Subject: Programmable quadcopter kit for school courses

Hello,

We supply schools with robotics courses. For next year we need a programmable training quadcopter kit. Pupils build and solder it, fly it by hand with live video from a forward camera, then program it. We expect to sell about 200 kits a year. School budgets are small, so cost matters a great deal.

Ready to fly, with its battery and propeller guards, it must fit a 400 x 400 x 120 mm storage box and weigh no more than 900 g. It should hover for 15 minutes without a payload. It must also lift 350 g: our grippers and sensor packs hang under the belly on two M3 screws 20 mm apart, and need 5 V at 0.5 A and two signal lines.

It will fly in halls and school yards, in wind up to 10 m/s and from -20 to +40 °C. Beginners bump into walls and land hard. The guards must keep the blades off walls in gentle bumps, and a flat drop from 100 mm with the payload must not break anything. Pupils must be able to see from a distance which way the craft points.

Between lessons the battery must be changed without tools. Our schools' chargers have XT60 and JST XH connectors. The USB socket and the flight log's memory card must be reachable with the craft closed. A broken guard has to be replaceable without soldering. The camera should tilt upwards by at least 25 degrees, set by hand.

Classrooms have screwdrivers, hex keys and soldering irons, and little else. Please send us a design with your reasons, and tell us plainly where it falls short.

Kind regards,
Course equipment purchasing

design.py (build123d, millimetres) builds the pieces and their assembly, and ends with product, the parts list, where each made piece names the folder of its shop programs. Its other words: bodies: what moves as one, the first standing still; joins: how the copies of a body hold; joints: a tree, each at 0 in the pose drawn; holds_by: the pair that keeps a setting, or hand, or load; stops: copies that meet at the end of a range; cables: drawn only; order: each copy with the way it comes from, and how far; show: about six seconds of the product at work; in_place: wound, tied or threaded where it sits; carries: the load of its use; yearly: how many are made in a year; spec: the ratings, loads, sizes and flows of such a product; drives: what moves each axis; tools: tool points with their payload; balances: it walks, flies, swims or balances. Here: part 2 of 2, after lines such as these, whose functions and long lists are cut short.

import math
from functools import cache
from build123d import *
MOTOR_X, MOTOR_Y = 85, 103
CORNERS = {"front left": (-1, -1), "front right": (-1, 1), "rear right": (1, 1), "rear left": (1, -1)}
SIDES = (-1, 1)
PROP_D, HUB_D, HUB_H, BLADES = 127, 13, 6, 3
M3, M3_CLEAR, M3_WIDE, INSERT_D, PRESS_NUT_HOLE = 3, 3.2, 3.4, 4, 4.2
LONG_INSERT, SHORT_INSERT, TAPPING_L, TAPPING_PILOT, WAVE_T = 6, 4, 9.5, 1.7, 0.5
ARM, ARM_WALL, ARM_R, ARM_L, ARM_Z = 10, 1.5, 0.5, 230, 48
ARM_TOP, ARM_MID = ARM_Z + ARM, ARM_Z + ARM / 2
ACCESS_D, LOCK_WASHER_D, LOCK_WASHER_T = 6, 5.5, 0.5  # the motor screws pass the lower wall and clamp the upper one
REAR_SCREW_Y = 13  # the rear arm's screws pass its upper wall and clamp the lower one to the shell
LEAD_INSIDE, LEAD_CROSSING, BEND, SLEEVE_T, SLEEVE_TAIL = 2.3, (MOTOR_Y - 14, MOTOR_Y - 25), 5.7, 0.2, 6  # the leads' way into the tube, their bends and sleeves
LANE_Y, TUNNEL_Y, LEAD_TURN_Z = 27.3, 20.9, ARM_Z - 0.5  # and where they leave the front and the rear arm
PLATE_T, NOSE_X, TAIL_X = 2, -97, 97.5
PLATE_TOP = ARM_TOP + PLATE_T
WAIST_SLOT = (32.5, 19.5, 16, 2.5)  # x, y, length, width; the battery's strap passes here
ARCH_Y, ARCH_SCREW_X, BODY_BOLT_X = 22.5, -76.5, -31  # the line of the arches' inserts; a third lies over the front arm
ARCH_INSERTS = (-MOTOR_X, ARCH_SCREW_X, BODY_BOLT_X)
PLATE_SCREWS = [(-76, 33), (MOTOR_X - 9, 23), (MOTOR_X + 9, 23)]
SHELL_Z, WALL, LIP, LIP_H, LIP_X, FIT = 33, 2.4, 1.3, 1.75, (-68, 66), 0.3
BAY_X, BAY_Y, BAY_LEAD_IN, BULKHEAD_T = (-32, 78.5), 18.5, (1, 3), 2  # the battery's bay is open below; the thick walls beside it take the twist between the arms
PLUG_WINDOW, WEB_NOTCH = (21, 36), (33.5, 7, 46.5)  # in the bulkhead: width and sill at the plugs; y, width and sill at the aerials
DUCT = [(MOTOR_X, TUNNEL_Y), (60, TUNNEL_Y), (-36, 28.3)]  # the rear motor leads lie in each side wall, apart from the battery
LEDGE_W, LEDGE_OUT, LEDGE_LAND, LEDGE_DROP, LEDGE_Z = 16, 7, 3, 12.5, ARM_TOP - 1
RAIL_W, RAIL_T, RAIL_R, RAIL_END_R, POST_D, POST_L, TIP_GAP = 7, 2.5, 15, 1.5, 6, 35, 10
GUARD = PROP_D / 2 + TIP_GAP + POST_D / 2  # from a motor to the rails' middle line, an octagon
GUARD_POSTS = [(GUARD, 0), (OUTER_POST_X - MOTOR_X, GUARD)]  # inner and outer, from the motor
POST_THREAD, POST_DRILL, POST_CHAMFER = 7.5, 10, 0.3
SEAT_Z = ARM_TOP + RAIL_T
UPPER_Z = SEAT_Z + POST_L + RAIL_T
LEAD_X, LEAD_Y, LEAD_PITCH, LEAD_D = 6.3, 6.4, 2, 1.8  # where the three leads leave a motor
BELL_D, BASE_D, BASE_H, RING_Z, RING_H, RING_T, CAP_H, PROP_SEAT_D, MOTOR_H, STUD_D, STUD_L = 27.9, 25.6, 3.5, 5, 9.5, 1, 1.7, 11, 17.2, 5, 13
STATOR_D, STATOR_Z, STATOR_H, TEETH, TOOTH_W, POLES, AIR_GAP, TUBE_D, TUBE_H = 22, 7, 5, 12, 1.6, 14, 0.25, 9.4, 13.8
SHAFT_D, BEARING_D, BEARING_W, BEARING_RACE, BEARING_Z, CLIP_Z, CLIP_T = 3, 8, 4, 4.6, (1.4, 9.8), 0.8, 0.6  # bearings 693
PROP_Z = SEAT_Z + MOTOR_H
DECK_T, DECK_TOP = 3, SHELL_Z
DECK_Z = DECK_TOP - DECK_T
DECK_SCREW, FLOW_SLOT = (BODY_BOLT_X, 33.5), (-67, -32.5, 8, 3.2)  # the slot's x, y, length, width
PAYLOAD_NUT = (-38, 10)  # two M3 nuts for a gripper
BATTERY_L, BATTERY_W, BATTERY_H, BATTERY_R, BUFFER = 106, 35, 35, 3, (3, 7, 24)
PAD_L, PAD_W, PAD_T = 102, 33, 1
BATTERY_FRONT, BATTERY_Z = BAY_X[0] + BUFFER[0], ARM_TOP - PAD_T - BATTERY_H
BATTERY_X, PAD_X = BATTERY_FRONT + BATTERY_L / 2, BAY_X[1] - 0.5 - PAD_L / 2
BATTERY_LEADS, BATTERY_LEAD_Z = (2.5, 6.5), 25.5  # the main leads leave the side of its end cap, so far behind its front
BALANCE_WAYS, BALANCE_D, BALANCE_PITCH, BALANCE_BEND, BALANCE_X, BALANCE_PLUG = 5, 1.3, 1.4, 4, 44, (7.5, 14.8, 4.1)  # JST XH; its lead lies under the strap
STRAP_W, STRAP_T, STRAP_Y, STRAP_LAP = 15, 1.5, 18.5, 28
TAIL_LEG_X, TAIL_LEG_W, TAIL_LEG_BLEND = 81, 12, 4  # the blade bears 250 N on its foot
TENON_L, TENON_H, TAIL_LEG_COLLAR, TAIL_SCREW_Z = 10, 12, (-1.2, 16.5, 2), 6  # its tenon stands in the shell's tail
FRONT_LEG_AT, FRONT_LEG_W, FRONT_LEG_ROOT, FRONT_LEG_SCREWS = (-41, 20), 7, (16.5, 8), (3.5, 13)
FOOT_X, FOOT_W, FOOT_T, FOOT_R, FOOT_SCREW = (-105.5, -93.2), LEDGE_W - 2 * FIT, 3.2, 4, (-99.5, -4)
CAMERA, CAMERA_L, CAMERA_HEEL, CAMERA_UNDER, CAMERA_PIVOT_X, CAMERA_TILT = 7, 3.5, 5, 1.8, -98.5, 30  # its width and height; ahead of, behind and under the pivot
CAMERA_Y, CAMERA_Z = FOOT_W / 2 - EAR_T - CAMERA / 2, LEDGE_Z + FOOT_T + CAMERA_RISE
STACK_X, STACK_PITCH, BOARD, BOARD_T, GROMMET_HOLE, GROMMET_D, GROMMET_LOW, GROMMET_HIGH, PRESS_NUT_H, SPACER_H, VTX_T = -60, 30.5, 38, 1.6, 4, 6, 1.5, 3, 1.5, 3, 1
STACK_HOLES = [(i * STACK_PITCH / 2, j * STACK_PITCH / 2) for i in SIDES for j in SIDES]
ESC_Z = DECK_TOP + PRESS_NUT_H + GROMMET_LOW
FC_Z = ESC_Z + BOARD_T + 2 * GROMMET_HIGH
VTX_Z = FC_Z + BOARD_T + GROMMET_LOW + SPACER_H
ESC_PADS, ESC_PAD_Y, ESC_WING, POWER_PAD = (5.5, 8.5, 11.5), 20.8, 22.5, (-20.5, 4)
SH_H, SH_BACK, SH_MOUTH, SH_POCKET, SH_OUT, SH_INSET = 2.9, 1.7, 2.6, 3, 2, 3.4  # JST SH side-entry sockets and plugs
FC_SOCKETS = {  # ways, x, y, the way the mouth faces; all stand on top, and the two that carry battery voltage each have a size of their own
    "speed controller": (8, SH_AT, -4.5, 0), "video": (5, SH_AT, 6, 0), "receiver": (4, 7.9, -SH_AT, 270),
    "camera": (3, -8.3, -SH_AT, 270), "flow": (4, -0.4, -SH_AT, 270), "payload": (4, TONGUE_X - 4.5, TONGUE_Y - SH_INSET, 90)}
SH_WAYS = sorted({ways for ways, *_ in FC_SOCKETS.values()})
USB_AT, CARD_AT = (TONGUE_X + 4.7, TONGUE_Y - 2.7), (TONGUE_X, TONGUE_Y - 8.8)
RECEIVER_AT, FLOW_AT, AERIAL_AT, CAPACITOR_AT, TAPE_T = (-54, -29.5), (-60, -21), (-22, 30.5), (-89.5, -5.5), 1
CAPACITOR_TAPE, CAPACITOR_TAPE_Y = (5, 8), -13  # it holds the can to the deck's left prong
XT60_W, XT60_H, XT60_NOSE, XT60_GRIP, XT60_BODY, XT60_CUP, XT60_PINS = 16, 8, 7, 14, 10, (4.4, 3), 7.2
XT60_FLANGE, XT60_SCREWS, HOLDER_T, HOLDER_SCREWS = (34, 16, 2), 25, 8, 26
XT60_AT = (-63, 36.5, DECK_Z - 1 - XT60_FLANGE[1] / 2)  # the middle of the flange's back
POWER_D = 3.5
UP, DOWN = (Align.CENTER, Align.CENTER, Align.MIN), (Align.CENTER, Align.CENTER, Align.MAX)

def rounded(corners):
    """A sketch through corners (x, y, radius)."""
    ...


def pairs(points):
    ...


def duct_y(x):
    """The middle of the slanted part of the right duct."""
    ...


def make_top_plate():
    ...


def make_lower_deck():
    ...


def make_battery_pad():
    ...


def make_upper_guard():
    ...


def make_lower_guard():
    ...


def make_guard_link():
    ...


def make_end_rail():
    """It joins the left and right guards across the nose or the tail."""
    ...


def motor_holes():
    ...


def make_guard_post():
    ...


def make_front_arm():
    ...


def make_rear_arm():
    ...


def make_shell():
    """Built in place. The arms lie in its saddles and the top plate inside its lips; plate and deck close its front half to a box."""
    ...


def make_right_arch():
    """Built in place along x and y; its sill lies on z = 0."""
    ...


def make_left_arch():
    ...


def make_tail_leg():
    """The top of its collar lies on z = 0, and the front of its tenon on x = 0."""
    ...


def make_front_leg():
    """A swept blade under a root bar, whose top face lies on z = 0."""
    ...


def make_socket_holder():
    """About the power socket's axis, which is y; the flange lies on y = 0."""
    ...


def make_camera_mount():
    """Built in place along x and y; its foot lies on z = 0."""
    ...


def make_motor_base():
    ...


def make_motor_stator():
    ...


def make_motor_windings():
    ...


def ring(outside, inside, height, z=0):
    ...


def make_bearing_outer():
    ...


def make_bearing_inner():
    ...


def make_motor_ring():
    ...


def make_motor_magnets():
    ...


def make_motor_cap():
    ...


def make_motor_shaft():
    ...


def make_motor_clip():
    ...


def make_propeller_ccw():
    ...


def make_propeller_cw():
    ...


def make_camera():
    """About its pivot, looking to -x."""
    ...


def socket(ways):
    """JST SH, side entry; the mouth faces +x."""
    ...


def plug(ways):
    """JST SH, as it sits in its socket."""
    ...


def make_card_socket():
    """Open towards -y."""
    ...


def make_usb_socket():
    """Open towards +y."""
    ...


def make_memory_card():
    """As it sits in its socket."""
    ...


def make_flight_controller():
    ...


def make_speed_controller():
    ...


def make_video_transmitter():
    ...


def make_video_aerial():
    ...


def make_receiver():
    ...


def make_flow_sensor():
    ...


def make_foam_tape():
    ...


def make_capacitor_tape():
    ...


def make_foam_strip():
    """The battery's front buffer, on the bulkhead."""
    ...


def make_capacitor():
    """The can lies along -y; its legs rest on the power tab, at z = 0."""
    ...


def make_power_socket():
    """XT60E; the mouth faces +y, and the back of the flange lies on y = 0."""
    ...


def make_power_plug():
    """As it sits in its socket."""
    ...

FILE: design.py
def make_battery_strap():
    """Over the top plate, through its two slots and round the pack; it laps and closes under the belly."""
    w, leads = BATTERY_W / 2, BALANCE_WAYS * BALANCE_PITCH / 2
    half = [(STRAP_Y, PLATE_TOP, 0.1), (STRAP_Y, ARM_TOP - 1, 0), (w, ARM_TOP - 7, 0), (w, BATTERY_Z - 0.3, BATTERY_R), (leads, BATTERY_Z - BALANCE_D, 0)]
    inside = rounded(half + [(-y, z, r) for y, z, r in reversed(half)])
    with BuildPart() as strap:
        with BuildSketch(Plane.YZ):
            add(offset(inside, 2 * STRAP_T, mode=Mode.PRIVATE))
            Rectangle(STRAP_LAP, 2 * BATTERY_Z, mode=Mode.INTERSECT)
            add(offset(inside, STRAP_T, mode=Mode.PRIVATE))
            add(inside, mode=Mode.SUBTRACT)
        extrude(amount=STRAP_W / 2, both=True)
    return strap.part


def make_battery():
    with BuildPart() as pack:
        with BuildSketch(Plane.YZ):
            RectangleRounded(BATTERY_W, BATTERY_H, BATTERY_R, align=(Align.CENTER, Align.MIN))
        extrude(amount=BATTERY_L / 2, both=True)
        fillet(pack.faces().filter_by(Axis.X).edges(), 1.5)
    return pack.part


def make_balance_plug():
    with BuildPart() as part:
        Box(*BALANCE_PLUG, align=(Align.MIN, Align.CENTER, Align.MAX))
        with Locations((BALANCE_PLUG[0], 0, -BALANCE_PLUG[2] / 2)), GridLocations(0, 2.5, 1, BALANCE_WAYS):
            Box(BALANCE_PLUG[0], 1, 1, mode=Mode.SUBTRACT)
    return part.part


def sleeve(way, across):
    """Heat-shrink round three leads that lie side by side."""
    with BuildPart() as part:
        with BuildSketch(Plane(way @ 0, x_dir=across, z_dir=way % 0)):
            SlotCenterToCenter(2 * LEAD_PITCH, LEAD_D + 2 * SLEEVE_T)
            SlotCenterToCenter(2 * LEAD_PITCH, LEAD_D, mode=Mode.SUBTRACT)
        sweep(path=way)
    return part.part


def make_entry_sleeve():
    (outside, inside), reach = LEAD_CROSSING, 4.5
    return sleeve(Edge.make_bezier((LEAD_X, outside), (LEAD_X, outside - reach), (LEAD_INSIDE, inside + reach), (LEAD_INSIDE, inside)), (0, 0, 1))


def make_front_sleeve():
    start = Vector(LEAD_INSIDE, LANE_Y + BEND)
    return sleeve(Wire([Edge.make_line(start + (0, SLEEVE_TAIL), start), Edge.make_tangent_arc(start, (0, -1), (LEAD_INSIDE + BEND, LANE_Y))]), (0, 0, 1))


def make_rear_sleeve():
    start = Vector(0, TUNNEL_Y + BEND, BEND)
    return sleeve(Wire([Edge.make_line(start + (0, SLEEVE_TAIL), start), Edge.make_tangent_arc(start, (0, -1, 0), (0, TUNNEL_Y, 0))]), (1, 0, 0))


def make_grommet():
    with BuildPart() as grommet:
        Cylinder(GROMMET_D / 2, GROMMET_LOW, align=DOWN)
        Cylinder(GROMMET_HOLE / 2, BOARD_T, align=UP)
        with Locations((0, 0, BOARD_T)):
            Cylinder(GROMMET_D / 2, GROMMET_HIGH, align=UP)
        Hole(M3 / 2 + 0.05)
    return grommet.part


# Standard parts


def hex_socket(across, top, depth):
    with BuildPart() as key:
        with BuildSketch(Plane.XY.offset(top)):
            RegularPolygon(across / 2, 6, major_radius=False)
        extrude(amount=-depth)
    return key.part


def button_screw(length):  # ISO 7380 M3
    key = hex_socket(2, 1.65, 1.1)
    with BuildPart() as screw:
        with BuildSketch(Plane.XZ):
            with BuildLine():
                Polyline((1.2, 1.65), (0, 1.65), (0, -length), (1.15, -length), (1.5, 0.35 - length), (1.5, 0), (2.85, 0), (2.85, 0.25))
                RadiusArc((2.85, 0.25), (1.2, 1.65), -3.2)
            make_face()
        revolve(axis=Axis.Z)
        add(key, mode=Mode.SUBTRACT)
    return screw.part


def make_camera_screw():  # ISO 4762 M2 x 6
    key = hex_socket(1.5, 2, 1.1)
    with BuildPart() as screw:
        Cylinder(1.9, 2, align=UP)
        chamfer(screw.edges().group_by(Axis.Z)[-1], 0.15)
        Cylinder(1, 6, align=DOWN)
        add(key, mode=Mode.SUBTRACT)
    return screw.part


def make_tapping_screw():  # 2.2 x 9.5
    with BuildPart() as screw:
        with BuildSketch(Plane.XZ):
            Polygon((0, 1.8), (0, -TAPPING_L), (0.2, -TAPPING_L), (1.1, 1.75 - TAPPING_L), (1.1, 0), (2.1, 0), (2.1, 1.05), (1.4, 1.8), align=None)
        revolve(axis=Axis.Z)
        with Locations((0, 0, 1.8)):
            Box(2.2, 0.5, 1, align=DOWN, mode=Mode.SUBTRACT)
            Box(0.5, 2.2, 1, align=DOWN, mode=Mode.SUBTRACT)
    return screw.part


def hexagon(across, height):
    with BuildPart() as part:
        Cylinder(0.59 * across, height, align=UP)
        chamfer(part.edges().filter_by(GeomType.CIRCLE), 0.08 * across)
        with BuildSketch():
            RegularPolygon(across / 2, 6, major_radius=False, rotation=30)
        extrude(amount=height, mode=Mode.INTERSECT)
    return part.part


def nut(thread, across, height, collar):  # ISO 10511
    blank = hexagon(across, height)
    with BuildPart() as part:
        add(blank)
        with Locations((0, 0, height)):
            Cylinder(0.47 * across, collar, align=UP)
        fillet(part.edges().group_by(Axis.Z)[-1], 0.6)
        Hole(thread / 2)
    return part.part


def insert(length):  # brass, M3
    return ring(INSERT_D, M3, length, -length)


def make_press_nut():
    with BuildPart() as part:
        Cylinder(2.8, PRESS_NUT_H, align=UP)
        Cylinder(PRESS_NUT_HOLE / 2, PRESS_NUT_H, align=DOWN)  # a knurl, 4.7 across, that broaches the hole
        Hole(M3 / 2)
    return part.part


def make_wave_washer():  # at its working height
    return ring(5, 2.2, WAVE_T)


def make_lock_washer():
    return ring(LOCK_WASHER_D, M3_CLEAR, LOCK_WASHER_T)


def make_stack_spacer():
    return ring(6, M3_CLEAR, SPACER_H)


# Places
ROTORS = [(i * MOTOR_X, j * MOTOR_Y) for i, j in CORNERS.values()]
POSTS = [(i * (MOTOR_X + x), j * (MOTOR_Y + y)) for x, y in GUARD_POSTS for i, j in CORNERS.values()]
ARM_BOLTS, ARCH_SCREWS, BODY_BOLTS = (pairs([(x, ARCH_Y)]) for x in ARCH_INSERTS)
DECK_SCREWS, REAR_ARM_SCREWS = pairs([DECK_SCREW]), pairs([(MOTOR_X, REAR_SCREW_Y)])
STACK = [(STACK_X + x, y) for x, y in STACK_HOLES]
FRONT_LEG_HOLES = [(FRONT_LEG_AT[0], side * (FRONT_LEG_AT[1] + s)) for side in SIDES for s in FRONT_LEG_SCREWS]
HOLDER_HOLES = [(XT60_AT[0] + side * HOLDER_SCREWS / 2, XT60_AT[1] - HOLDER_T / 2) for side in SIDES]
ARM_SCREWS = [(x + u, y + v) for x, y in ROTORS for u, v in motor_holes()[:2]]
PRESS_NUTS = pairs([PAYLOAD_NUT]) + STACK


def upright(points, z):
    return [Location((x, y, z)) for x, y in points]


def hanging(points, z):
    return [Location((x, y, z), (180, 0, 0)) for x, y in points]


def guard_places(z):
    """One flat piece serves all four corners: at two of them it lies on its back."""
    return [Location((i * MOTOR_X, j * MOTOR_Y, z + RAIL_T * (i != j)), (180 * (j < 0), 180 * (i < 0), 0)) for i, j in CORNERS.values()]


def flange_places(y):
    """The power socket's two screws, y in front of the holder."""
    return [Location(XT60_AT) * Location((side * XT60_SCREWS / 2, y, 0), (-90, 0, 0)) for side in SIDES]


def tail_place(x):
    return Location((x, 0, SHELL_Z + TAIL_SCREW_Z), (0, 90, 0))


def socket_place(name, board_z=FC_Z, thickness=BOARD_T):
    _, x, y, facing = FC_SOCKETS[name]
    return Location((STACK_X + x, y, board_z + thickness), (0, 0, facing))


if __name__ == "__main__":
    motors = upright(ROTORS, SEAT_Z)
    bearings = [place * Location((0, 0, z)) for place in motors for z in BEARING_Z]
    base, stator, windings, flux_ring, magnets, cap, shaft, clip = (make() for make in (make_motor_base, make_motor_stator, make_motor_windings, make_motor_ring, make_motor_magnets, make_motor_cap, make_motor_shaft, make_motor_clip))
    outer_race, inner_race, cw, ccw, prop_nut = make_bearing_outer(), make_bearing_inner(), make_propeller_cw(), make_propeller_ccw(), nut(STUD_D, 8, 4.7, 1.5)
    lower_guard, upper_guard, link, end_rail, guard_post, front_leg = make_lower_guard(), make_upper_guard(), make_guard_link(), make_end_rail(), make_guard_post(), make_front_leg()
    m3 = {length: button_screw(length) for length in (6, 8, 10, 12, 25, 35)}
    long_insert, short_insert, m3_nut = insert(LONG_INSERT), insert(SHORT_INSERT), nut(M3, 5.5, 2.4, 1.6)
    grommet, spacer, press_nut, tape, strip = make_grommet(), make_stack_spacer(), make_press_nut(), make_foam_tape(), make_foam_strip()
    lock_washer, entry_sleeve, front_sleeve, rear_sleeve = make_lock_washer(), make_entry_sleeve(), make_front_sleeve(), make_rear_sleeve()
    sockets, plugs = ({ways: make(ways) for ways in SH_WAYS} for make in (socket, plug))
    assembly = Compound(children=[
        Location((0, 0, ARM_TOP)) * make_top_plate(),  # Top plate-1
        Location((0, 0, 0)) * make_shell(),  # Shell-1
        Location((0, 0, PLATE_TOP)) * make_left_arch(),  # Left arch-1
        Location((0, 0, PLATE_TOP)) * make_right_arch(),  # Right arch-1
        Location((-MOTOR_X, 0, ARM_MID)) * make_front_arm(),  # Front arm-1
        Location((MOTOR_X, 0, ARM_MID)) * make_rear_arm(),  # Rear arm-1
        Location((0, 0, DECK_Z)) * make_lower_deck(),  # Lower deck-1
        Location((TAIL_LEG_X, 0, SHELL_Z)) * make_tail_leg(),  # Tail leg-1
        *[Location((FRONT_LEG_AT[0], side * FRONT_LEG_AT[1], DECK_Z), (0, 0, side * 90)) * front_leg for side in SIDES],  # Front leg
        *[place * lower_guard for place in guard_places(ARM_TOP)],  # Lower guard
        *[place * upper_guard for place in guard_places(UPPER_Z)],  # Upper guard
        *[Location((0, side * (MOTOR_Y + GUARD), z - RAIL_T), (0, 0, 180 * (side < 0))) * link for z in (ARM_TOP, UPPER_Z) for side in SIDES],  # Guard link
        *[Location((side * (MOTOR_X + GUARD), 0, z - RAIL_T)) * end_rail for z in (ARM_TOP, UPPER_Z) for side in SIDES],  # End rail
        *[place * guard_post for place in upright(POSTS, SEAT_Z)],  # Guard post
        *[place * m3[10] for place in hanging(POSTS, ARM_TOP - RAIL_T) + upright(POSTS, UPPER_Z + RAIL_T)],  # Post screw
        *[place * base for place in motors],  # Motor base
        *[place * stator for place in motors],  # Motor stator
        *[place * windings for place in motors],  # Motor windings
        *[place * outer_race for place in bearings],  # Motor bearing outer ring
        *[place * inner_race for place in bearings],  # Motor bearing inner ring
        *[place * shaft for place in motors],  # Motor shaft
        *[place * clip for place in motors],  # Motor clip
        *[place * cap for place in motors],  # Motor cap
        *[place * flux_ring for place in motors],  # Motor ring
        *[place * magnets for place in motors],  # Motor magnets
        *[place * lock_washer for place in hanging(ARM_SCREWS, ARM_TOP - ARM_WALL)],  # Lock washer
        *[place * m3[8] for place in hanging(ARM_SCREWS, ARM_TOP - ARM_WALL - LOCK_WASHER_T)],  # Long motor screw
        *[place * m3[6] for x, y in ROTORS for place in hanging([(x + u, y + v) for u, v in motor_holes()[2:]], ARM_TOP)],  # Short motor screw
        *[Location((i * MOTOR_X, 0, ARM_MID), (180 * (side < 0), 0, 0)) * entry_sleeve for i, side in CORNERS.values()],  # Entry sleeve
        *[Location((-MOTOR_X, 0, ARM_MID), (180 * (side < 0), 0, 0)) * front_sleeve for side in SIDES],  # Front sleeve
        *[Location((MOTOR_X, 0, LEAD_TURN_Z), (0, 0, 180 * (side < 0))) * rear_sleeve for side in SIDES],  # Rear sleeve
        *[place * cw for place in upright(ROTORS[0::2], PROP_Z)],  # Propeller CW
        *[place * ccw for place in upright(ROTORS[1::2], PROP_Z)],  # Propeller CCW
        *[place * prop_nut for place in upright(ROTORS, PROP_Z + HUB_H)],  # Propeller nut
        *[place * short_insert for place in hanging([(x, side * ARCH_Y) for side in SIDES for x in ARCH_INSERTS], PLATE_TOP) + upright(HOLDER_HOLES, DECK_Z) + flange_places(0)],  # Short insert
        *[place * long_insert for place in upright(pairs(PLATE_SCREWS), ARM_TOP) + upright(REAR_ARM_SCREWS, ARM_Z) + hanging(DECK_SCREWS, SHELL_Z) + upright(FRONT_LEG_HOLES, DECK_Z) + [tail_place(TAIL_LEG_X + TENON_L)]],  # Long insert
        *[place * m3[8] for place in upright(pairs(PLATE_SCREWS), PLATE_TOP)],  # Plate screw
        *[place * m3[35] for place in hanging(ARM_BOLTS, DECK_Z)],  # Arm bolt
        *[place * m3[35] for place in hanging(BODY_BOLTS, DECK_Z)],  # Body bolt
        *[place * m3[6] for place in hanging(ARCH_SCREWS, ARM_TOP)],  # Arch screw
        *[place * m3[8] for place in upright(REAR_ARM_SCREWS, ARM_Z + ARM_WALL)],  # Rear arm screw
        *[place * m3[8] for place in hanging(DECK_SCREWS, DECK_Z)],  # Deck screw
        *[place * m3[8] for place in upright(FRONT_LEG_HOLES, DECK_TOP)],  # Front leg screw
        tail_place(TAIL_X) * m3[12],  # Tail leg screw-1
        *[place * press_nut for place in upright(PRESS_NUTS, DECK_TOP)],  # Press nut
        *[place * m3[25] for place in hanging(STACK, DECK_Z)],  # Stack screw
        *[place * m3_nut for place in upright(STACK, VTX_Z + VTX_T)],  # Stack nut
        *[place * grommet for place in upright(STACK, ESC_Z) + hanging(STACK, FC_Z + BOARD_T)],  # Grommet
        *[place * spacer for place in upright(STACK, VTX_Z - SPACER_H)],  # Stack spacer
        Location((STACK_X, 0, ESC_Z)) * make_speed_controller(),  # Speed controller-1
        Location((STACK_X, 0, FC_Z)) * make_flight_controller(),  # Flight controller-1
        Location((STACK_X, 0, VTX_Z)) * make_video_transmitter(),  # Video transmitter-1
        socket_place("speed controller") * sockets[8],  # Socket 8 way-1
        socket_place("video") * sockets[5],  # Socket 5 way-1
        *[socket_place(name) * sockets[4] for name in ("receiver", "flow", "payload")],  # Socket 4 way
        socket_place("camera") * sockets[3],  # Socket 3 way-1
        Location((STACK_X + CARD_AT[0], CARD_AT[1], FC_Z), (180, 0, 0)) * make_card_socket(),  # Card socket-1
        Location((STACK_X + CARD_AT[0], CARD_AT[1], FC_Z), (180, 0, 0)) * make_memory_card(),  # Memory card-1
        Location((STACK_X + USB_AT[0], USB_AT[1], FC_Z + BOARD_T)) * make_usb_socket(),  # USB socket-1
        *[socket_place("speed controller", z) * plugs[8] for z in (FC_Z, ESC_Z)],  # Plug 8 way
        *[place * plugs[5] for place in (socket_place("video"), socket_place("video", VTX_Z, VTX_T))],  # Plug 5 way
        *[socket_place(name) * plugs[4] for name in ("receiver", "flow")],  # Plug 4 way
        socket_place("camera") * plugs[3],  # Plug 3 way-1
        Location((*CAPACITOR_AT, ESC_Z + BOARD_T)) * make_capacitor(),  # Capacitor-1
        Location((CAPACITOR_AT[0], CAPACITOR_TAPE_Y, DECK_TOP)) * make_capacitor_tape(),  # Capacitor tape-1
        Location((*AERIAL_AT, DECK_TOP)) * make_video_aerial(),  # Video aerial-1
        *[place * tape for place in upright([RECEIVER_AT], DECK_TOP) + hanging([FLOW_AT], DECK_Z)],  # Foam tape
        Location((*RECEIVER_AT, DECK_TOP + TAPE_T)) * make_receiver(),  # Receiver-1
        Location((*FLOW_AT, DECK_Z - TAPE_T)) * make_flow_sensor(),  # Flow sensor-1
        Location(XT60_AT) * make_socket_holder(),  # Socket holder-1
        *[place * m3[8] for place in upright(HOLDER_HOLES, DECK_TOP)],  # Holder screw
        Location(XT60_AT) * make_power_socket(),  # Power socket-1
        *[place * m3[6] for place in flange_places(XT60_FLANGE[2])],  # Flange screw
        Location(XT60_AT) * make_power_plug(),  # Power plug-1
        Location((PAD_X, 0, ARM_TOP - PAD_T)) * make_battery_pad(),  # Battery pad-1
        *[place * strip for place in upright(pairs([(BAY_X[0], (BAY_Y + PLUG_WINDOW[0] / 2) / 2)]), ARM_TOP - PAD_T / 2)],  # Foam strip
        Location((BATTERY_X, 0, BATTERY_Z)) * make_battery(),  # Battery-1
        Location((BALANCE_X, 0, BATTERY_Z)) * make_balance_plug(),  # Balance plug-1
        Location((WAIST_SLOT[0], 0, 0)) * make_battery_strap(),  # Battery strap-1
        Location((0, 0, LEDGE_Z)) * make_camera_mount(),  # Camera mount-1
        Location((*FOOT_SCREW, LEDGE_Z + FOOT_T)) * make_tapping_screw(),  # Mount screw-1
        Location((CAMERA_PIVOT_X, CAMERA_Y, CAMERA_Z)) * make_camera(),  # Camera-1
        Location((CAMERA_PIVOT_X, FOOT_W / 2, CAMERA_Z), (-90, 0, 0)) * make_wave_washer(),  # Wave washer-1
        Location((CAMERA_PIVOT_X, FOOT_W / 2 + WAVE_T, CAMERA_Z), (-90, 0, 0)) * make_camera_screw(),  # Camera screw-1
    ])


# Wiring
DROP, RISE, AFT, AHEAD, LEFT, RIGHT = (0, 0, -1), (0, 0, 1), (1, 0, 0), (-1, 0, 0), (0, -1, 0), (0, 1, 0)
PAD_Z = ESC_Z + BOARD_T + 0.4 + LEAD_D / 2


def cable(d, colour, *points, last="frame"):
    return {"d": d, "finish": f"{colour} rubber", "through": [[last if point is points[-1] else "frame", list(point[0]), list(point[1])] for point in points]}


def motor_lead(i, side, k):
    """One of a motor's three leads: down through the seat, along the inside of the arm, and on to its pad."""
    x, z, inward = i * MOTOR_X, ARM_MID + (1 - k) * LEAD_PITCH, (0, -side, 0)
    start, pad = side * (MOTOR_Y - LEAD_Y - (1 - k) * LEAD_PITCH), STACK_X + i * ESC_PADS[k]
    way = [((x + LEAD_X, start, SEAT_Z + STATOR_Z - 2.3), DROP), ((x + LEAD_X, start, SEAT_Z), DROP)]
    way += [((x + across, side * y, z), inward) for across, y in zip((LEAD_X, LEAD_INSIDE), LEAD_CROSSING)]
    if i < 0:
        way += [((x + LEAD_INSIDE, side * (LANE_Y + BEND), z), inward), ((x + LEAD_INSIDE + BEND, side * LANE_Y, z), AFT), ((pad, side * LANE_Y, z - BEND), DROP)]
        way += [((pad, side * LANE_Y, PAD_Z + BEND), DROP)] * (k < 2)
    else:
        across, low, lane = x + (k - 1) * LEAD_PITCH, LEAD_TURN_Z - BEND - k * LEAD_PITCH, LANE_Y + (2 - k) * LEAD_PITCH
        way += [((across, side * y, LEAD_TURN_Z + BEND), inward) for y in (50, TUNNEL_Y + BEND)] + [((across, side * TUNNEL_Y, LEAD_TURN_Z), DROP)]
        way += [((at, side * TUNNEL_Y, low), AHEAD) for at in (x - LEAD_PITCH - BEND, DUCT[1][0] + BEND)]
        way += [((at, side * duct_y(at), low), (-1, side * (duct_y(-1) - duct_y(0)), 0)) for at in (DUCT[1][0] - BEND, BAY_X[0] - BULKHEAD_T)]
        way += [((STACK_X + ESC_PADS[-1] + BEND, side * lane, (low + PAD_Z) / 2), (-3, 0, -1))] * (k == 0)
        way += [((pad + BEND, side * lane, min(low, PAD_Z)), AHEAD)] + [((pad, side * (lane - BEND), PAD_Z), inward)] * (k < 2)
    return cable(LEAD_D, "black", *way, ((pad, side * (LANE_Y - BEND), PAD_Z), inward))


def socket_lead(side, colour):
    """From a solder cup of the power socket, up through the deck's notch to the speed controller."""
    x, y, z = XT60_AT
    return cable(POWER_D, colour, ((x + side * XT60_PINS / 2, y - XT60_BODY - XT60_CUP[1], z), LEFT), ((STACK_X + POWER_PAD[0], -side * POWER_PAD[1], ESC_Z), RISE))


def battery_lead(side, colour):
    """About 100 long, as sold: out of the pack's end cap, round the right leg and into the plug."""
    (x, y, z), start = XT60_AT, BATTERY_FRONT + BATTERY_LEADS[side < 0]
    pin, turn, back = x + side * XT60_PINS / 2, start - 9, y + XT60_FLANGE[2] + XT60_GRIP
    return cable(POWER_D, colour, ((start, BATTERY_W / 2, BATTERY_LEAD_Z), (-1, 4, 0)), ((turn, back, z), RIGHT), (((turn + pin) / 2, back + (turn - pin) / 2, z), AHEAD), ((pin, back, z), LEFT))


def balance_lead(k, colour):
    """Out of the pack's end and back along its belly, under the strap."""
    y, z = k * BALANCE_PITCH, BATTERY_Z - BALANCE_D / 2
    return cable(BALANCE_D, colour, ((BATTERY_FRONT, y, z + 2 * BALANCE_BEND), AHEAD), ((BATTERY_FRONT - BALANCE_BEND, y, z + BALANCE_BEND), DROP), ((BATTERY_FRONT, y, z), AFT), ((BALANCE_X, y, z), AFT))


def harness(name, route, last="frame"):
    """One wire for each way of a plug on the flight controller; route(start, offset) gives the points that follow."""
    ways, colours = FC_SOCKETS[name][0], ("red", "black", "yellow", "white", "green", "blue", "orange", "grey")
    place, wires = socket_place(name), []
    for k in range(ways):
        offset_ = k - (ways - 1) / 2
        start, out = ((place * Location((SH_MOUTH + SH_OUT + step, offset_, SH_H / 2))).position for step in (0, 1))
        wires.append(cable(0.8, colours[k], (tuple(start), tuple(out - start)), *route(start, offset_), last=last))
    return wires


def hairpin(z):
    return lambda p, _: [((p.X + abs(z - p.Z) / 2, p.Y, (z + p.Z) / 2), RISE if z > p.Z else DROP), ((p.X, p.Y, z), AHEAD)]


def copies(name, count, first=1):
    return [f"{name}-{k}" for k in range(first, first + count)]


def put(names, way, travel=30):
    return {"put": names if isinstance(names, list) else [names], "from": list(way), "travel": travel}


def thread(male, d, pitch, start, end):
    return {"male": male, "d": d, "pitch": pitch, "from": list(start), "to": list(end)}


def made(folder, material, finish, **more):
    return {"folder": folder, "material": material, "finish": finish, **more}


def bought(name, material, finish, grams, **more):
    return {"bought": name, "material": material, "finish": finish, "grams": grams, **more}


def post_threads(length):
    return [thread(False, M3, 0.5, (0, 0, 0), (0, 0, POST_THREAD)), thread(False, M3, 0.5, (0, 0, length), (0, 0, length - POST_THREAD))]


def turning(k):
    return [f"Motor {part}-{k}" for part in ("shaft", "clip", "cap", "ring", "magnets")] + copies("Motor bearing inner ring", 2, 2 * k - 1)

def motor(k):
    return [f"Motor {part}-{k}" for part in ("base", "stator", "windings")] + copies("Motor bearing outer ring", 2, 2 * k - 1) + turning(k)


def arm_group(name, ends, exits):
    steps = [{"put": [f"{name}-1"]}]
    for k in ends:
        washers, long, short = (copies(part, 2, 2 * k - 1) for part in ("Lock washer", "Long motor screw", "Short motor screw"))
        steps += [put(f"Lower guard-{k}", RISE), put(motor(k), RISE), put(washers, DROP), put(long + short, DROP)]
    return {"group": name, "steps": steps + [{"put": copies("Entry sleeve", 2, ends[0]) + copies(exits, 2), "in_place": "threaded"}]}


# Plates and guards are routed from laminate: it takes about 72 N on a post's top to close the tip gap, and 1 N m twists the body 0.9 degrees.
LAMINATE = "phenolic laminate"
RED, PALE, WHITE, GREY = "#c4242a plastic", "#b9bdd4 plastic", "#d6d7dc plastic", "#8e8e92 plastic"
MOTOR = "brushless outrunner 2205, 2300 KV, 16.8 V 27 A, 9.5 N thrust, shaft M5"
PROPELLERS = ["Propeller CW-1", "Propeller CCW-1", "Propeller CW-2", "Propeller CCW-2"]
ROTOR_NAMES = [f"{corner} rotor" for corner in CORNERS]
SPINS = dict(zip(ROTOR_NAMES, (-1, 1, -1, 1)))
FC_SOCKET_COPIES = ["Socket 8 way-1", "Socket 5 way-1", *copies("Socket 4 way", 2), "Socket 3 way-1", "Socket 4 way-3", "USB socket-1"]  # the last two are free for the payload and a computer
FC_PLUG_COPIES = ["Plug 8 way-1", "Plug 5 way-1", *copies("Plug 4 way", 2), "Plug 3 way-1"]

product = {
    "name": "Programmable training quadcopter",
    "yearly": 200,
    "pieces": {
        "Top plate": made("top_plate", LAMINATE, GREY),
        "Lower deck": made("lower_deck", LAMINATE, GREY),
        "Battery pad": made("battery_pad", "rubber", "black rubber"),
        "Shell": made("shell", "PETG", RED),
        "Left arch": made("left_arch", "PETG", RED),
        "Right arch": made("right_arch", "PETG", RED),
        "Tail leg": made("tail_leg", "PETG", PALE),
        "Front leg": made("front_leg", "PETG", PALE),
        "Socket holder": made("socket_holder", "PETG", PALE),
        "Camera mount": made("camera_mount", "PETG", PALE),
        "Front arm": made("front_arm", "aluminium 6063-T6", "#d0d0ce anodised"),
        "Rear arm": made("rear_arm", "aluminium 6063-T6", "#d0d0ce anodised"),
        "Lower guard": made("lower_guard", LAMINATE, WHITE),
        "Upper guard": made("upper_guard", LAMINATE, WHITE),
        "Guard link": made("guard_link", LAMINATE, WHITE),
        "End rail": made("end_rail", LAMINATE, WHITE),
        "Guard post": made("guard_post", "aluminium 6061-T6", "black anodised", threads=post_threads(POST_L)),
        "Flight controller": made("flight_controller", "FR4", "black"),
        "Motor base": bought(MOTOR, "aluminium 7075", "#8c1a1e anodised", 3.1, threads=[thread(False, M3, 0.5, (x, y, 0), (x, y, BASE_H)) for x, y in motor_holes()]),
        "Motor stator": bought(MOTOR, "silicon steel", "dark grey paint", 6.2),
        "Motor windings": bought(MOTOR, "copper", "copper", 6),
        "Motor bearing outer ring": bought(MOTOR, "bearing steel", "steel", 0.55),
        "Motor bearing inner ring": bought(MOTOR, "bearing steel", "steel", 0.25),
        "Motor shaft": bought(MOTOR, "stainless steel", "stainless steel", 2, threads=[thread(True, STUD_D, 0.8, (0, 0, MOTOR_H), (0, 0, MOTOR_H + STUD_L))]),
        "Motor clip": bought(MOTOR, "spring steel", "blackened steel", 0.05),
        "Motor cap": bought(MOTOR, "aluminium 7075", "black anodised", 2),
        "Motor ring": bought(MOTOR, "steel", "#d4d0ce paint", 5),
        "Motor magnets": bought(MOTOR, "neodymium", "nickel", 4),
        "Propeller CW": bought("three-blade propeller 5 x 4.5 inch, clockwise, bore 5", "polycarbonate", "#a82224 plastic", 3.8),
        "Propeller CCW": bought("three-blade propeller 5 x 4.5 inch, anticlockwise, bore 5", "polycarbonate", "#a82224 plastic", 3.8),
        "Propeller nut": {"bought": "ISO7040 M5", "finish": "zinc steel"},
        **{name: {"bought": f"ISO7380 M3x{length}", "finish": "stainless steel"} for name, length in {
            "Post screw": 10, "Long motor screw": 8, "Short motor screw": 6, "Plate screw": 8, "Arm bolt": 35, "Body bolt": 35, "Arch screw": 6, "Rear arm screw": 8,
            "Deck screw": 8, "Front leg screw": 8, "Tail leg screw": 12, "Holder screw": 8, "Flange screw": 6, "Stack screw": 25}.items()},
        "Mount screw": {"bought": f"TAPPING 2.2x{TAPPING_L}", "finish": "stainless steel"},
        "Camera screw": {"bought": "ISO4762 M2x6", "finish": "stainless steel"},
        "Wave washer": bought("light wave spring washer 2.2 x 5, free height 1, 30 N at 0.5", "stainless spring steel 301", "stainless steel", 0.02),
        "Stack nut": {"bought": "ISO10511 M3", "finish": "stainless steel"},
        "Lock washer": bought("serrated safety washer M3, 3.2 x 5.5 x 0.5", "spring steel", "blackened steel", 0.06),
        "Short insert": {"bought": f"INSERT M3x{SHORT_INSERT}"},
        "Long insert": {"bought": f"INSERT M3x{LONG_INSERT}"},
        "Press nut": bought("knurled broaching nut M3 for laminates, hole 4.2, head 5.6 x 1.5", "steel", "zinc steel", 0.3, threads=[thread(False, M3, 0.5, (0, 0, PRESS_NUT_H), (0, 0, -PRESS_NUT_H))]),
        "Stack spacer": bought("round spacer M3 x 3, bore 3.2, outside 6, nylon", "pa6", "natural white nylon", 0.07),
        "Grommet": bought("silicone board grommet M3, for a 4 mm hole", "silicone", "red rubber", 0.12),
        "Speed controller": bought("four-channel brushless speed controller 4 x 35 A, 3 to 6 cells, with current sensor and limit, holes 30.5", "FR4", "#202428 plastic", 13),
        "Video transmitter": bought("video transmitter 5.8 GHz 200 mW, 7 to 26 V 2 W, holes 30.5", "FR4", "#1d4f8a plastic", 8),
        "Video aerial": bought("sleeve dipole aerial 5.8 GHz with U.FL lead", "rubber", "black rubber", 1.5),
        "Receiver": bought("radio control receiver 2.4 GHz, 5 V 0.4 W, with two whip aerials", "FR4", "#1d4f8a plastic", 2.5),
        "Flow sensor": bought("optical flow sensor with laser rangefinder, 5 V 0.2 W", "FR4", "#1e6b3a plastic", 2),
        "Camera": bought("micro video camera module 7 x 7, 5 V 0.4 W, with a brass M2 thread in its side", "ABS", PALE, 1.2, threads=[thread(False, 2, 0.4, (0, CAMERA / 2, 0), (0, CAMERA / 2 - 4.5, 0))]),
        **{f"Socket {ways} way": bought(f"JST SH board socket, {ways} ways, side entry", "PA6", "white plastic", 0.02 * ways + 0.05) for ways in SH_WAYS},
        **{f"Plug {ways} way": bought(f"JST SH keyed plug, {ways} ways", "PA6", "white plastic", 0.02 * ways + 0.03) for ways in SH_WAYS},
        "Card socket": bought("microSD card socket, push-push, surface mount", "stainless steel", "stainless steel", 0.5),
        "USB socket": bought("USB-C board socket, USB 2.0, 16 ways", "stainless steel", "stainless steel", 1),
        "Memory card": bought("microSD memory card 8 GB", "ABS", "black plastic", 0.25),
        "Capacitor": bought("low-ESR electrolytic capacitor 470 uF 25 V, 8 x 11.5", "aluminium", "#20305a plastic", 1.2),
        "Power socket": bought("XT60E keyed flange connector, pin half, 60 A, 180 A peak, holes 25", "PA6", "yellow plastic", 5.5),
        "Power plug": bought("XT60H keyed connector with sheath, socket half, 60 A, 180 A peak", "PA6", "yellow plastic", 4),
        **{f"{place} sleeve": bought(f"thin-wall heat-shrink sleeve 4.8, {length} long", "LDPE", "black plastic", 0.03, flexible=True) for place, length in (("Entry", 12), ("Front", 15), ("Rear", 15))},
        "Foam tape": bought("double-sided foam tape pad 16 x 10 x 1", "foam", "grey foam", 0.1),
        "Capacitor tape": bought("double-sided foam tape pad 8 x 5 x 1", "foam", "grey foam", 0.03),
        "Foam strip": bought("self-adhesive foam tape 7 x 3, 24 long", "foam", "grey foam", 0.1),
        "Battery": bought("lithium polymer battery pack 4S 14.8 V 3.3 Ah 35C, 106 x 35 x 35, with main and balance lead", "lithium polymer", "#e4e5e8 plastic", 290),  # charged outside
        "Balance plug": bought("JST XH keyed plug, 5 ways", "PA6", "white plastic", 0.4),
        "Battery strap": bought("hook-and-loop battery strap 15 x 220 x 1.5", "fabric", "#8e8e92 fabric", 4, flexible=True),
    },
    "bodies": {"frame": ["Top plate-1"], "camera": ["Camera-1", "Camera screw-1"],
               **{name: turning(k) + [PROPELLERS[k - 1], f"Propeller nut-{k}"] for k, name in enumerate(ROTOR_NAMES, 1)}},
    # Every machine screw carries a nylon locking patch, and none is undone to change the battery.
    # Each sleeve is shrunk on its three leads.
    "joins": [
        *[[name, host, "press"] for host, names in {
            "Left arch-1": copies("Short insert", 3), "Right arch-1": copies("Short insert", 3, 4), "Socket holder-1": copies("Short insert", 4, 7),
            "Shell-1": copies("Long insert", 10), "Front leg-1": copies("Long insert", 2, 11), "Front leg-2": copies("Long insert", 2, 13), "Tail leg-1": ["Long insert-15"],
            "Lower deck-1": copies("Press nut", 6), "Power socket-1": ["Power plug-1"], "Card socket-1": ["Memory card-1"],
            "Speed controller-1": ["Plug 8 way-2"], "Video transmitter-1": ["Plug 5 way-2"]}.items() for name in names],
        *[[name, "Flight controller-1", "solder"] for name in FC_SOCKET_COPIES + ["Card socket-1"]],
        *[[plug_, socket_, "press"] for plug_, socket_ in zip(FC_PLUG_COPIES, FC_SOCKET_COPIES)],
        ["Capacitor-1", "Speed controller-1", "solder"], ["Video aerial-1", "Lower deck-1", "snap"],
        ["Foam tape-1", "Lower deck-1", "glue"], ["Foam tape-1", "Receiver-1", "glue"], ["Foam tape-2", "Lower deck-1", "glue"], ["Foam tape-2", "Flow sensor-1", "glue"],
        ["Capacitor tape-1", "Lower deck-1", "glue"], ["Capacitor tape-1", "Capacitor-1", "glue"],
        ["Battery pad-1", "Top plate-1", "glue"], *[[name, "Shell-1", "glue"] for name in copies("Foam strip", 2)],
        ["Battery strap-1", "Top plate-1", "tie"], ["Battery strap-1", "Battery-1", "tie"],
    ],
    "joints": [
        *[{"name": name, "type": "hinge", "on": "frame", "moves": name, "at": [x, y, SEAT_Z], "axis": [0, 0, 1]} for name, (x, y) in zip(ROTOR_NAMES, ROTORS)],
        {"name": "camera tilt", "type": "hinge", "on": "frame", "moves": "camera", "at": [CAMERA_PIVOT_X, CAMERA_Y, CAMERA_Z], "axis": [0, 1, 0], "range": [0, CAMERA_TILT], "holds_by": ["Camera-1", "Camera mount-1"]},
    ],
    "stops": [{"joint": "camera tilt", "at": angle, "between": ["Camera-1", "Camera mount-1"]} for angle in (0, CAMERA_TILT)],
    # 2300 rpm/V is 0.00415 N m/A: 15 A rated, 27 A peak, and 24,000 rpm with the propeller on four cells.
    "drives": [{"joint": name, "by": [f"Motor stator-{k}", f"Motor magnets-{k}"], "rated": 0.06, "peak": 0.11, "speed": 24000 * 6, "brake": False} for k, name in enumerate(ROTOR_NAMES, 1)],
    "tools": [{"on": "Lower deck-1", "at": [PAYLOAD_NUT[0], 0, DECK_Z], "payload_kg": 0.35}],
    "balances": True,
    # Battery rail: 14.8 V (16.8 full) from the pack, 115 A at most, through the XT60 pair and two 14 AWG leads to the speed controller, with 470 uF across its pads.
    #   As on other multirotors it has no fuse or protection chip: the current limit holds the four channels to 55 A in all (6 N a rotor), after 108 A for 2 s at most,
    #   and the flight controller lands at 3.4 V a cell. Hovering at 850 g takes 175 W, so 85% of the pack's 48.8 Wh lasts 14 minutes.
    #   Each motor: one 35 A channel of the speed controller, three 20 AWG leads, 27 A at the peak. No brake or encoder: the channel brakes and reads the induced voltage.
    #   Flight controller: battery, ground, four throttle signals, current and telemetry in the 8-way harness, 0.6 A behind a resettable 1.1 A fuse.
    #   Video transmitter: battery, ground, video ground, video and control in a 5-way harness, 0.15 A; its aerial on a coaxial lead.
    # 5 V rail: step-down converter on the flight controller, 2 A. Receiver (4 ways, 0.1 A), flow sensor (4 ways, 0.05 A), camera (3 ways, 0.1 A),
    #   and the payload socket in the right wall (5 V 0.7 A behind a switch that limits it to 1 A, ground, two servo or sensor lines), which takes a gripper's own lead.
    # 3.3 V rail: regulator on the flight controller, 0.6 A. Processor, gyroscope, barometer and memory card, all on the board.
    # USB: 5 V from a computer, called up by 5.1 kilohm on each CC line, feeds only that regulator; a TVS array behind the socket guards this supply and both data lines.
    # Stop: the handset's arming switch and a lost signal cut all four channels; the XT60 plug at the right side isolates everything.
    "cables": [
        *[motor_lead(i, side, k) for i, side in CORNERS.values() for k in range(3)],
        *[lead(side, colour) for lead in (socket_lead, battery_lead) for side, colour in zip(SIDES, ("red", "black"))],
        *[balance_lead(k - BALANCE_WAYS // 2, "black" if k else "red") for k in range(BALANCE_WAYS)],
        *harness("speed controller", hairpin(ESC_Z + BOARD_T + SH_H / 2)),
        *harness("video", hairpin(VTX_Z + VTX_T + SH_H / 2)),
        *harness("receiver", lambda p, _: [((p.X, -28, p.Z), LEFT), ((p.X, -32.5, p.Z - 4.5), DROP), ((p.X, -32.5, DECK_TOP + TAPE_T + 3), DROP)]),
        *harness("flow", lambda p, k: [((p.X, -28, p.Z), LEFT), *[((FLOW_SLOT[0] + k, FLOW_SLOT[1], z), DROP) for z in (38, 31)], *[((FLOW_SLOT[0] + k, y, 27.8), RIGHT) for y in (-29.3, -26.5)]]),
        *harness("camera", lambda p, k: [((-73.5, -24, 46 - k), AHEAD), ((-79, -17.5, 46 - k), (-1, 2, 0)), ((-86, k - 4, 45.3 - 0.8 * k), (-1, 1, 0)), ((-92.3, CAMERA_Y + k, 51), RISE), ((-92.3, CAMERA_Y + k, 56), RISE),
                                         ((-90.5, CAMERA_Y + k, 61.3), RISE), ((CAMERA_PIVOT_X + CAMERA_HEEL, CAMERA_Y + k, CAMERA_Z), AHEAD)], last="camera"),
        cable(1.1, "black", ((STACK_X + 7.9, 14.8, VTX_Z + VTX_T + 1.2), (1, 1, 0)), ((-42, 26, 53.5), (1, 1, 0)), ((BAY_X[0], 32, 53), AFT), ((*AERIAL_AT, 44), DROP), ((*AERIAL_AT, DECK_TOP + 3), DROP)),
    ],
    "order": [
        {"group": "tail leg", "steps": [{"put": ["Tail leg-1"]}, put("Long insert-15", AFT, 10)]},
        {"put": ["Shell-1"]}, put(copies("Long insert", 8), RISE), put(copies("Long insert", 2, 9), DROP, 10), put(copies("Foam strip", 2), AFT, 10), put("@tail leg", DROP), put("Tail leg screw-1", AFT, 15),
        put("Camera mount-1", RISE), put("Mount screw-1", RISE), put("Camera-1", RISE), put("Wave washer-1", RIGHT, 15), put("Camera screw-1", RIGHT, 15),
        arm_group("Front arm", (1, 2), "Front sleeve"), arm_group("Rear arm", (3, 4), "Rear sleeve"), put("@Front arm", RISE, 40), put("@Rear arm", RISE, 40), put(copies("Rear arm screw", 2), RISE),
        *[{"group": f"leg {k}", "steps": [{"put": [f"Front leg-{k}"]}, put(copies("Long insert", 2, 9 + 2 * k), RISE, 10)]} for k in (1, 2)],
        {"group": "speed controller", "steps": [{"put": ["Speed controller-1"]}, put("Capacitor-1", RISE, 15), put(copies("Grommet", 4), RISE, 10)]},
        {"group": "power socket", "steps": [
            {"put": ["Socket holder-1"]}, put(copies("Short insert", 2, 7), RISE, 10), put(copies("Short insert", 2, 9), RIGHT, 10), put("Power socket-1", RIGHT, 20), put(copies("Flange screw", 2), RIGHT, 10)]},
        {"group": "deck", "steps": [
            {"put": ["Lower deck-1"]}, put(copies("Press nut", 6), RISE, 10), put(copies("Stack screw", 4), DROP),
            put("@leg 1", DROP), put("@leg 2", DROP), put(copies("Front leg screw", 4), RISE), put("@power socket", DROP), put(copies("Holder screw", 2), RISE),
            put("Capacitor tape-1", RISE, 10), put("@speed controller", RISE), put("Plug 8 way-2", AFT, 10), put("Foam tape-2", DROP), put("Flow sensor-1", DROP), put("Video aerial-1", RISE)]},
        put("@deck", DROP, 60), put(copies("Deck screw", 2), DROP), put("Foam tape-1", RISE), put("Receiver-1", RISE),
        # The motor leads are soldered now, from above, to the bare speed controller. The other boards and all their plugs follow.
        {"group": "flight controller", "steps": [{"put": ["Flight controller-1"]}, put(FC_SOCKET_COPIES, RISE, 10), put("Card socket-1", DROP, 10), put(copies("Grommet", 4, 5), DROP, 10)]},
        put("@flight controller", RISE), put(["Plug 8 way-1", "Plug 5 way-1"], AFT, 10), put(["Plug 4 way-1", "Plug 4 way-2", "Plug 3 way-1"], LEFT, 6),
        put(copies("Stack spacer", 4), RISE), put("Video transmitter-1", RISE), put(copies("Stack nut", 4), RISE), put("Plug 5 way-2", AFT, 10),
        {"group": "left arch", "steps": [{"put": ["Left arch-1"]}, put(copies("Short insert", 3), DROP, 10)]},
        {"group": "right arch", "steps": [{"put": ["Right arch-1"]}, put(copies("Short insert", 3, 4), DROP, 10)]},
        {"group": "lid", "steps": [{"put": ["Top plate-1"]}, put("@left arch", RISE), put("@right arch", RISE), put(copies("Arch screw", 2), DROP), put("Battery pad-1", DROP)]},
        put("@lid", RISE), put(copies("Plate screw", 6), RISE), put(copies("Arm bolt", 2) + copies("Body bolt", 2), DROP, 40),
        put(copies("Guard post", 8), RISE, 45), put(copies("Guard link", 2) + copies("End rail", 2), DROP), put(copies("Post screw", 8), DROP),
        put(copies("Guard link", 2, 3) + copies("End rail", 2, 3), RISE), put(copies("Upper guard", 4), RISE), put(copies("Post screw", 8, 9), RISE),
        put(PROPELLERS, RISE), put(copies("Propeller nut", 4), RISE),
        # As before each flight: card, battery, strap and plug.
        put("Memory card-1", RIGHT, 20), put("Battery-1", DROP, 45), put("Balance plug-1", DROP, 10), {"put": ["Battery strap-1"], "in_place": "wound"}, put("Power plug-1", RIGHT, 10),
    ],
    "show": [
        {"move": {"camera tilt": 20}, "seconds": 0.8},
        {"move": {name: 360 * way for name, way in SPINS.items()}, "seconds": 1.4},
        {"move": {name: 3240 * way for name, way in SPINS.items()}, "seconds": 3, "steady": True},
        {"move": {"camera tilt": 0, **{name: 3600 * way for name, way in SPINS.items()}}, "seconds": 1},
    ],
    "carries": [{"on": ["Lower deck-1"], "newtons": 3.5}],
    "spec": {"grams": 850, "size": [330, 366, 102], "volts": 14.8, "run_hours": 0.24,
             "loads": [{"on": f"Motor base-{k}", "newtons": 9.5, "way": [0, 0, 1], "at": [x, y, SEAT_Z]} for k, (x, y) in enumerate(ROTORS, 1)]},
}
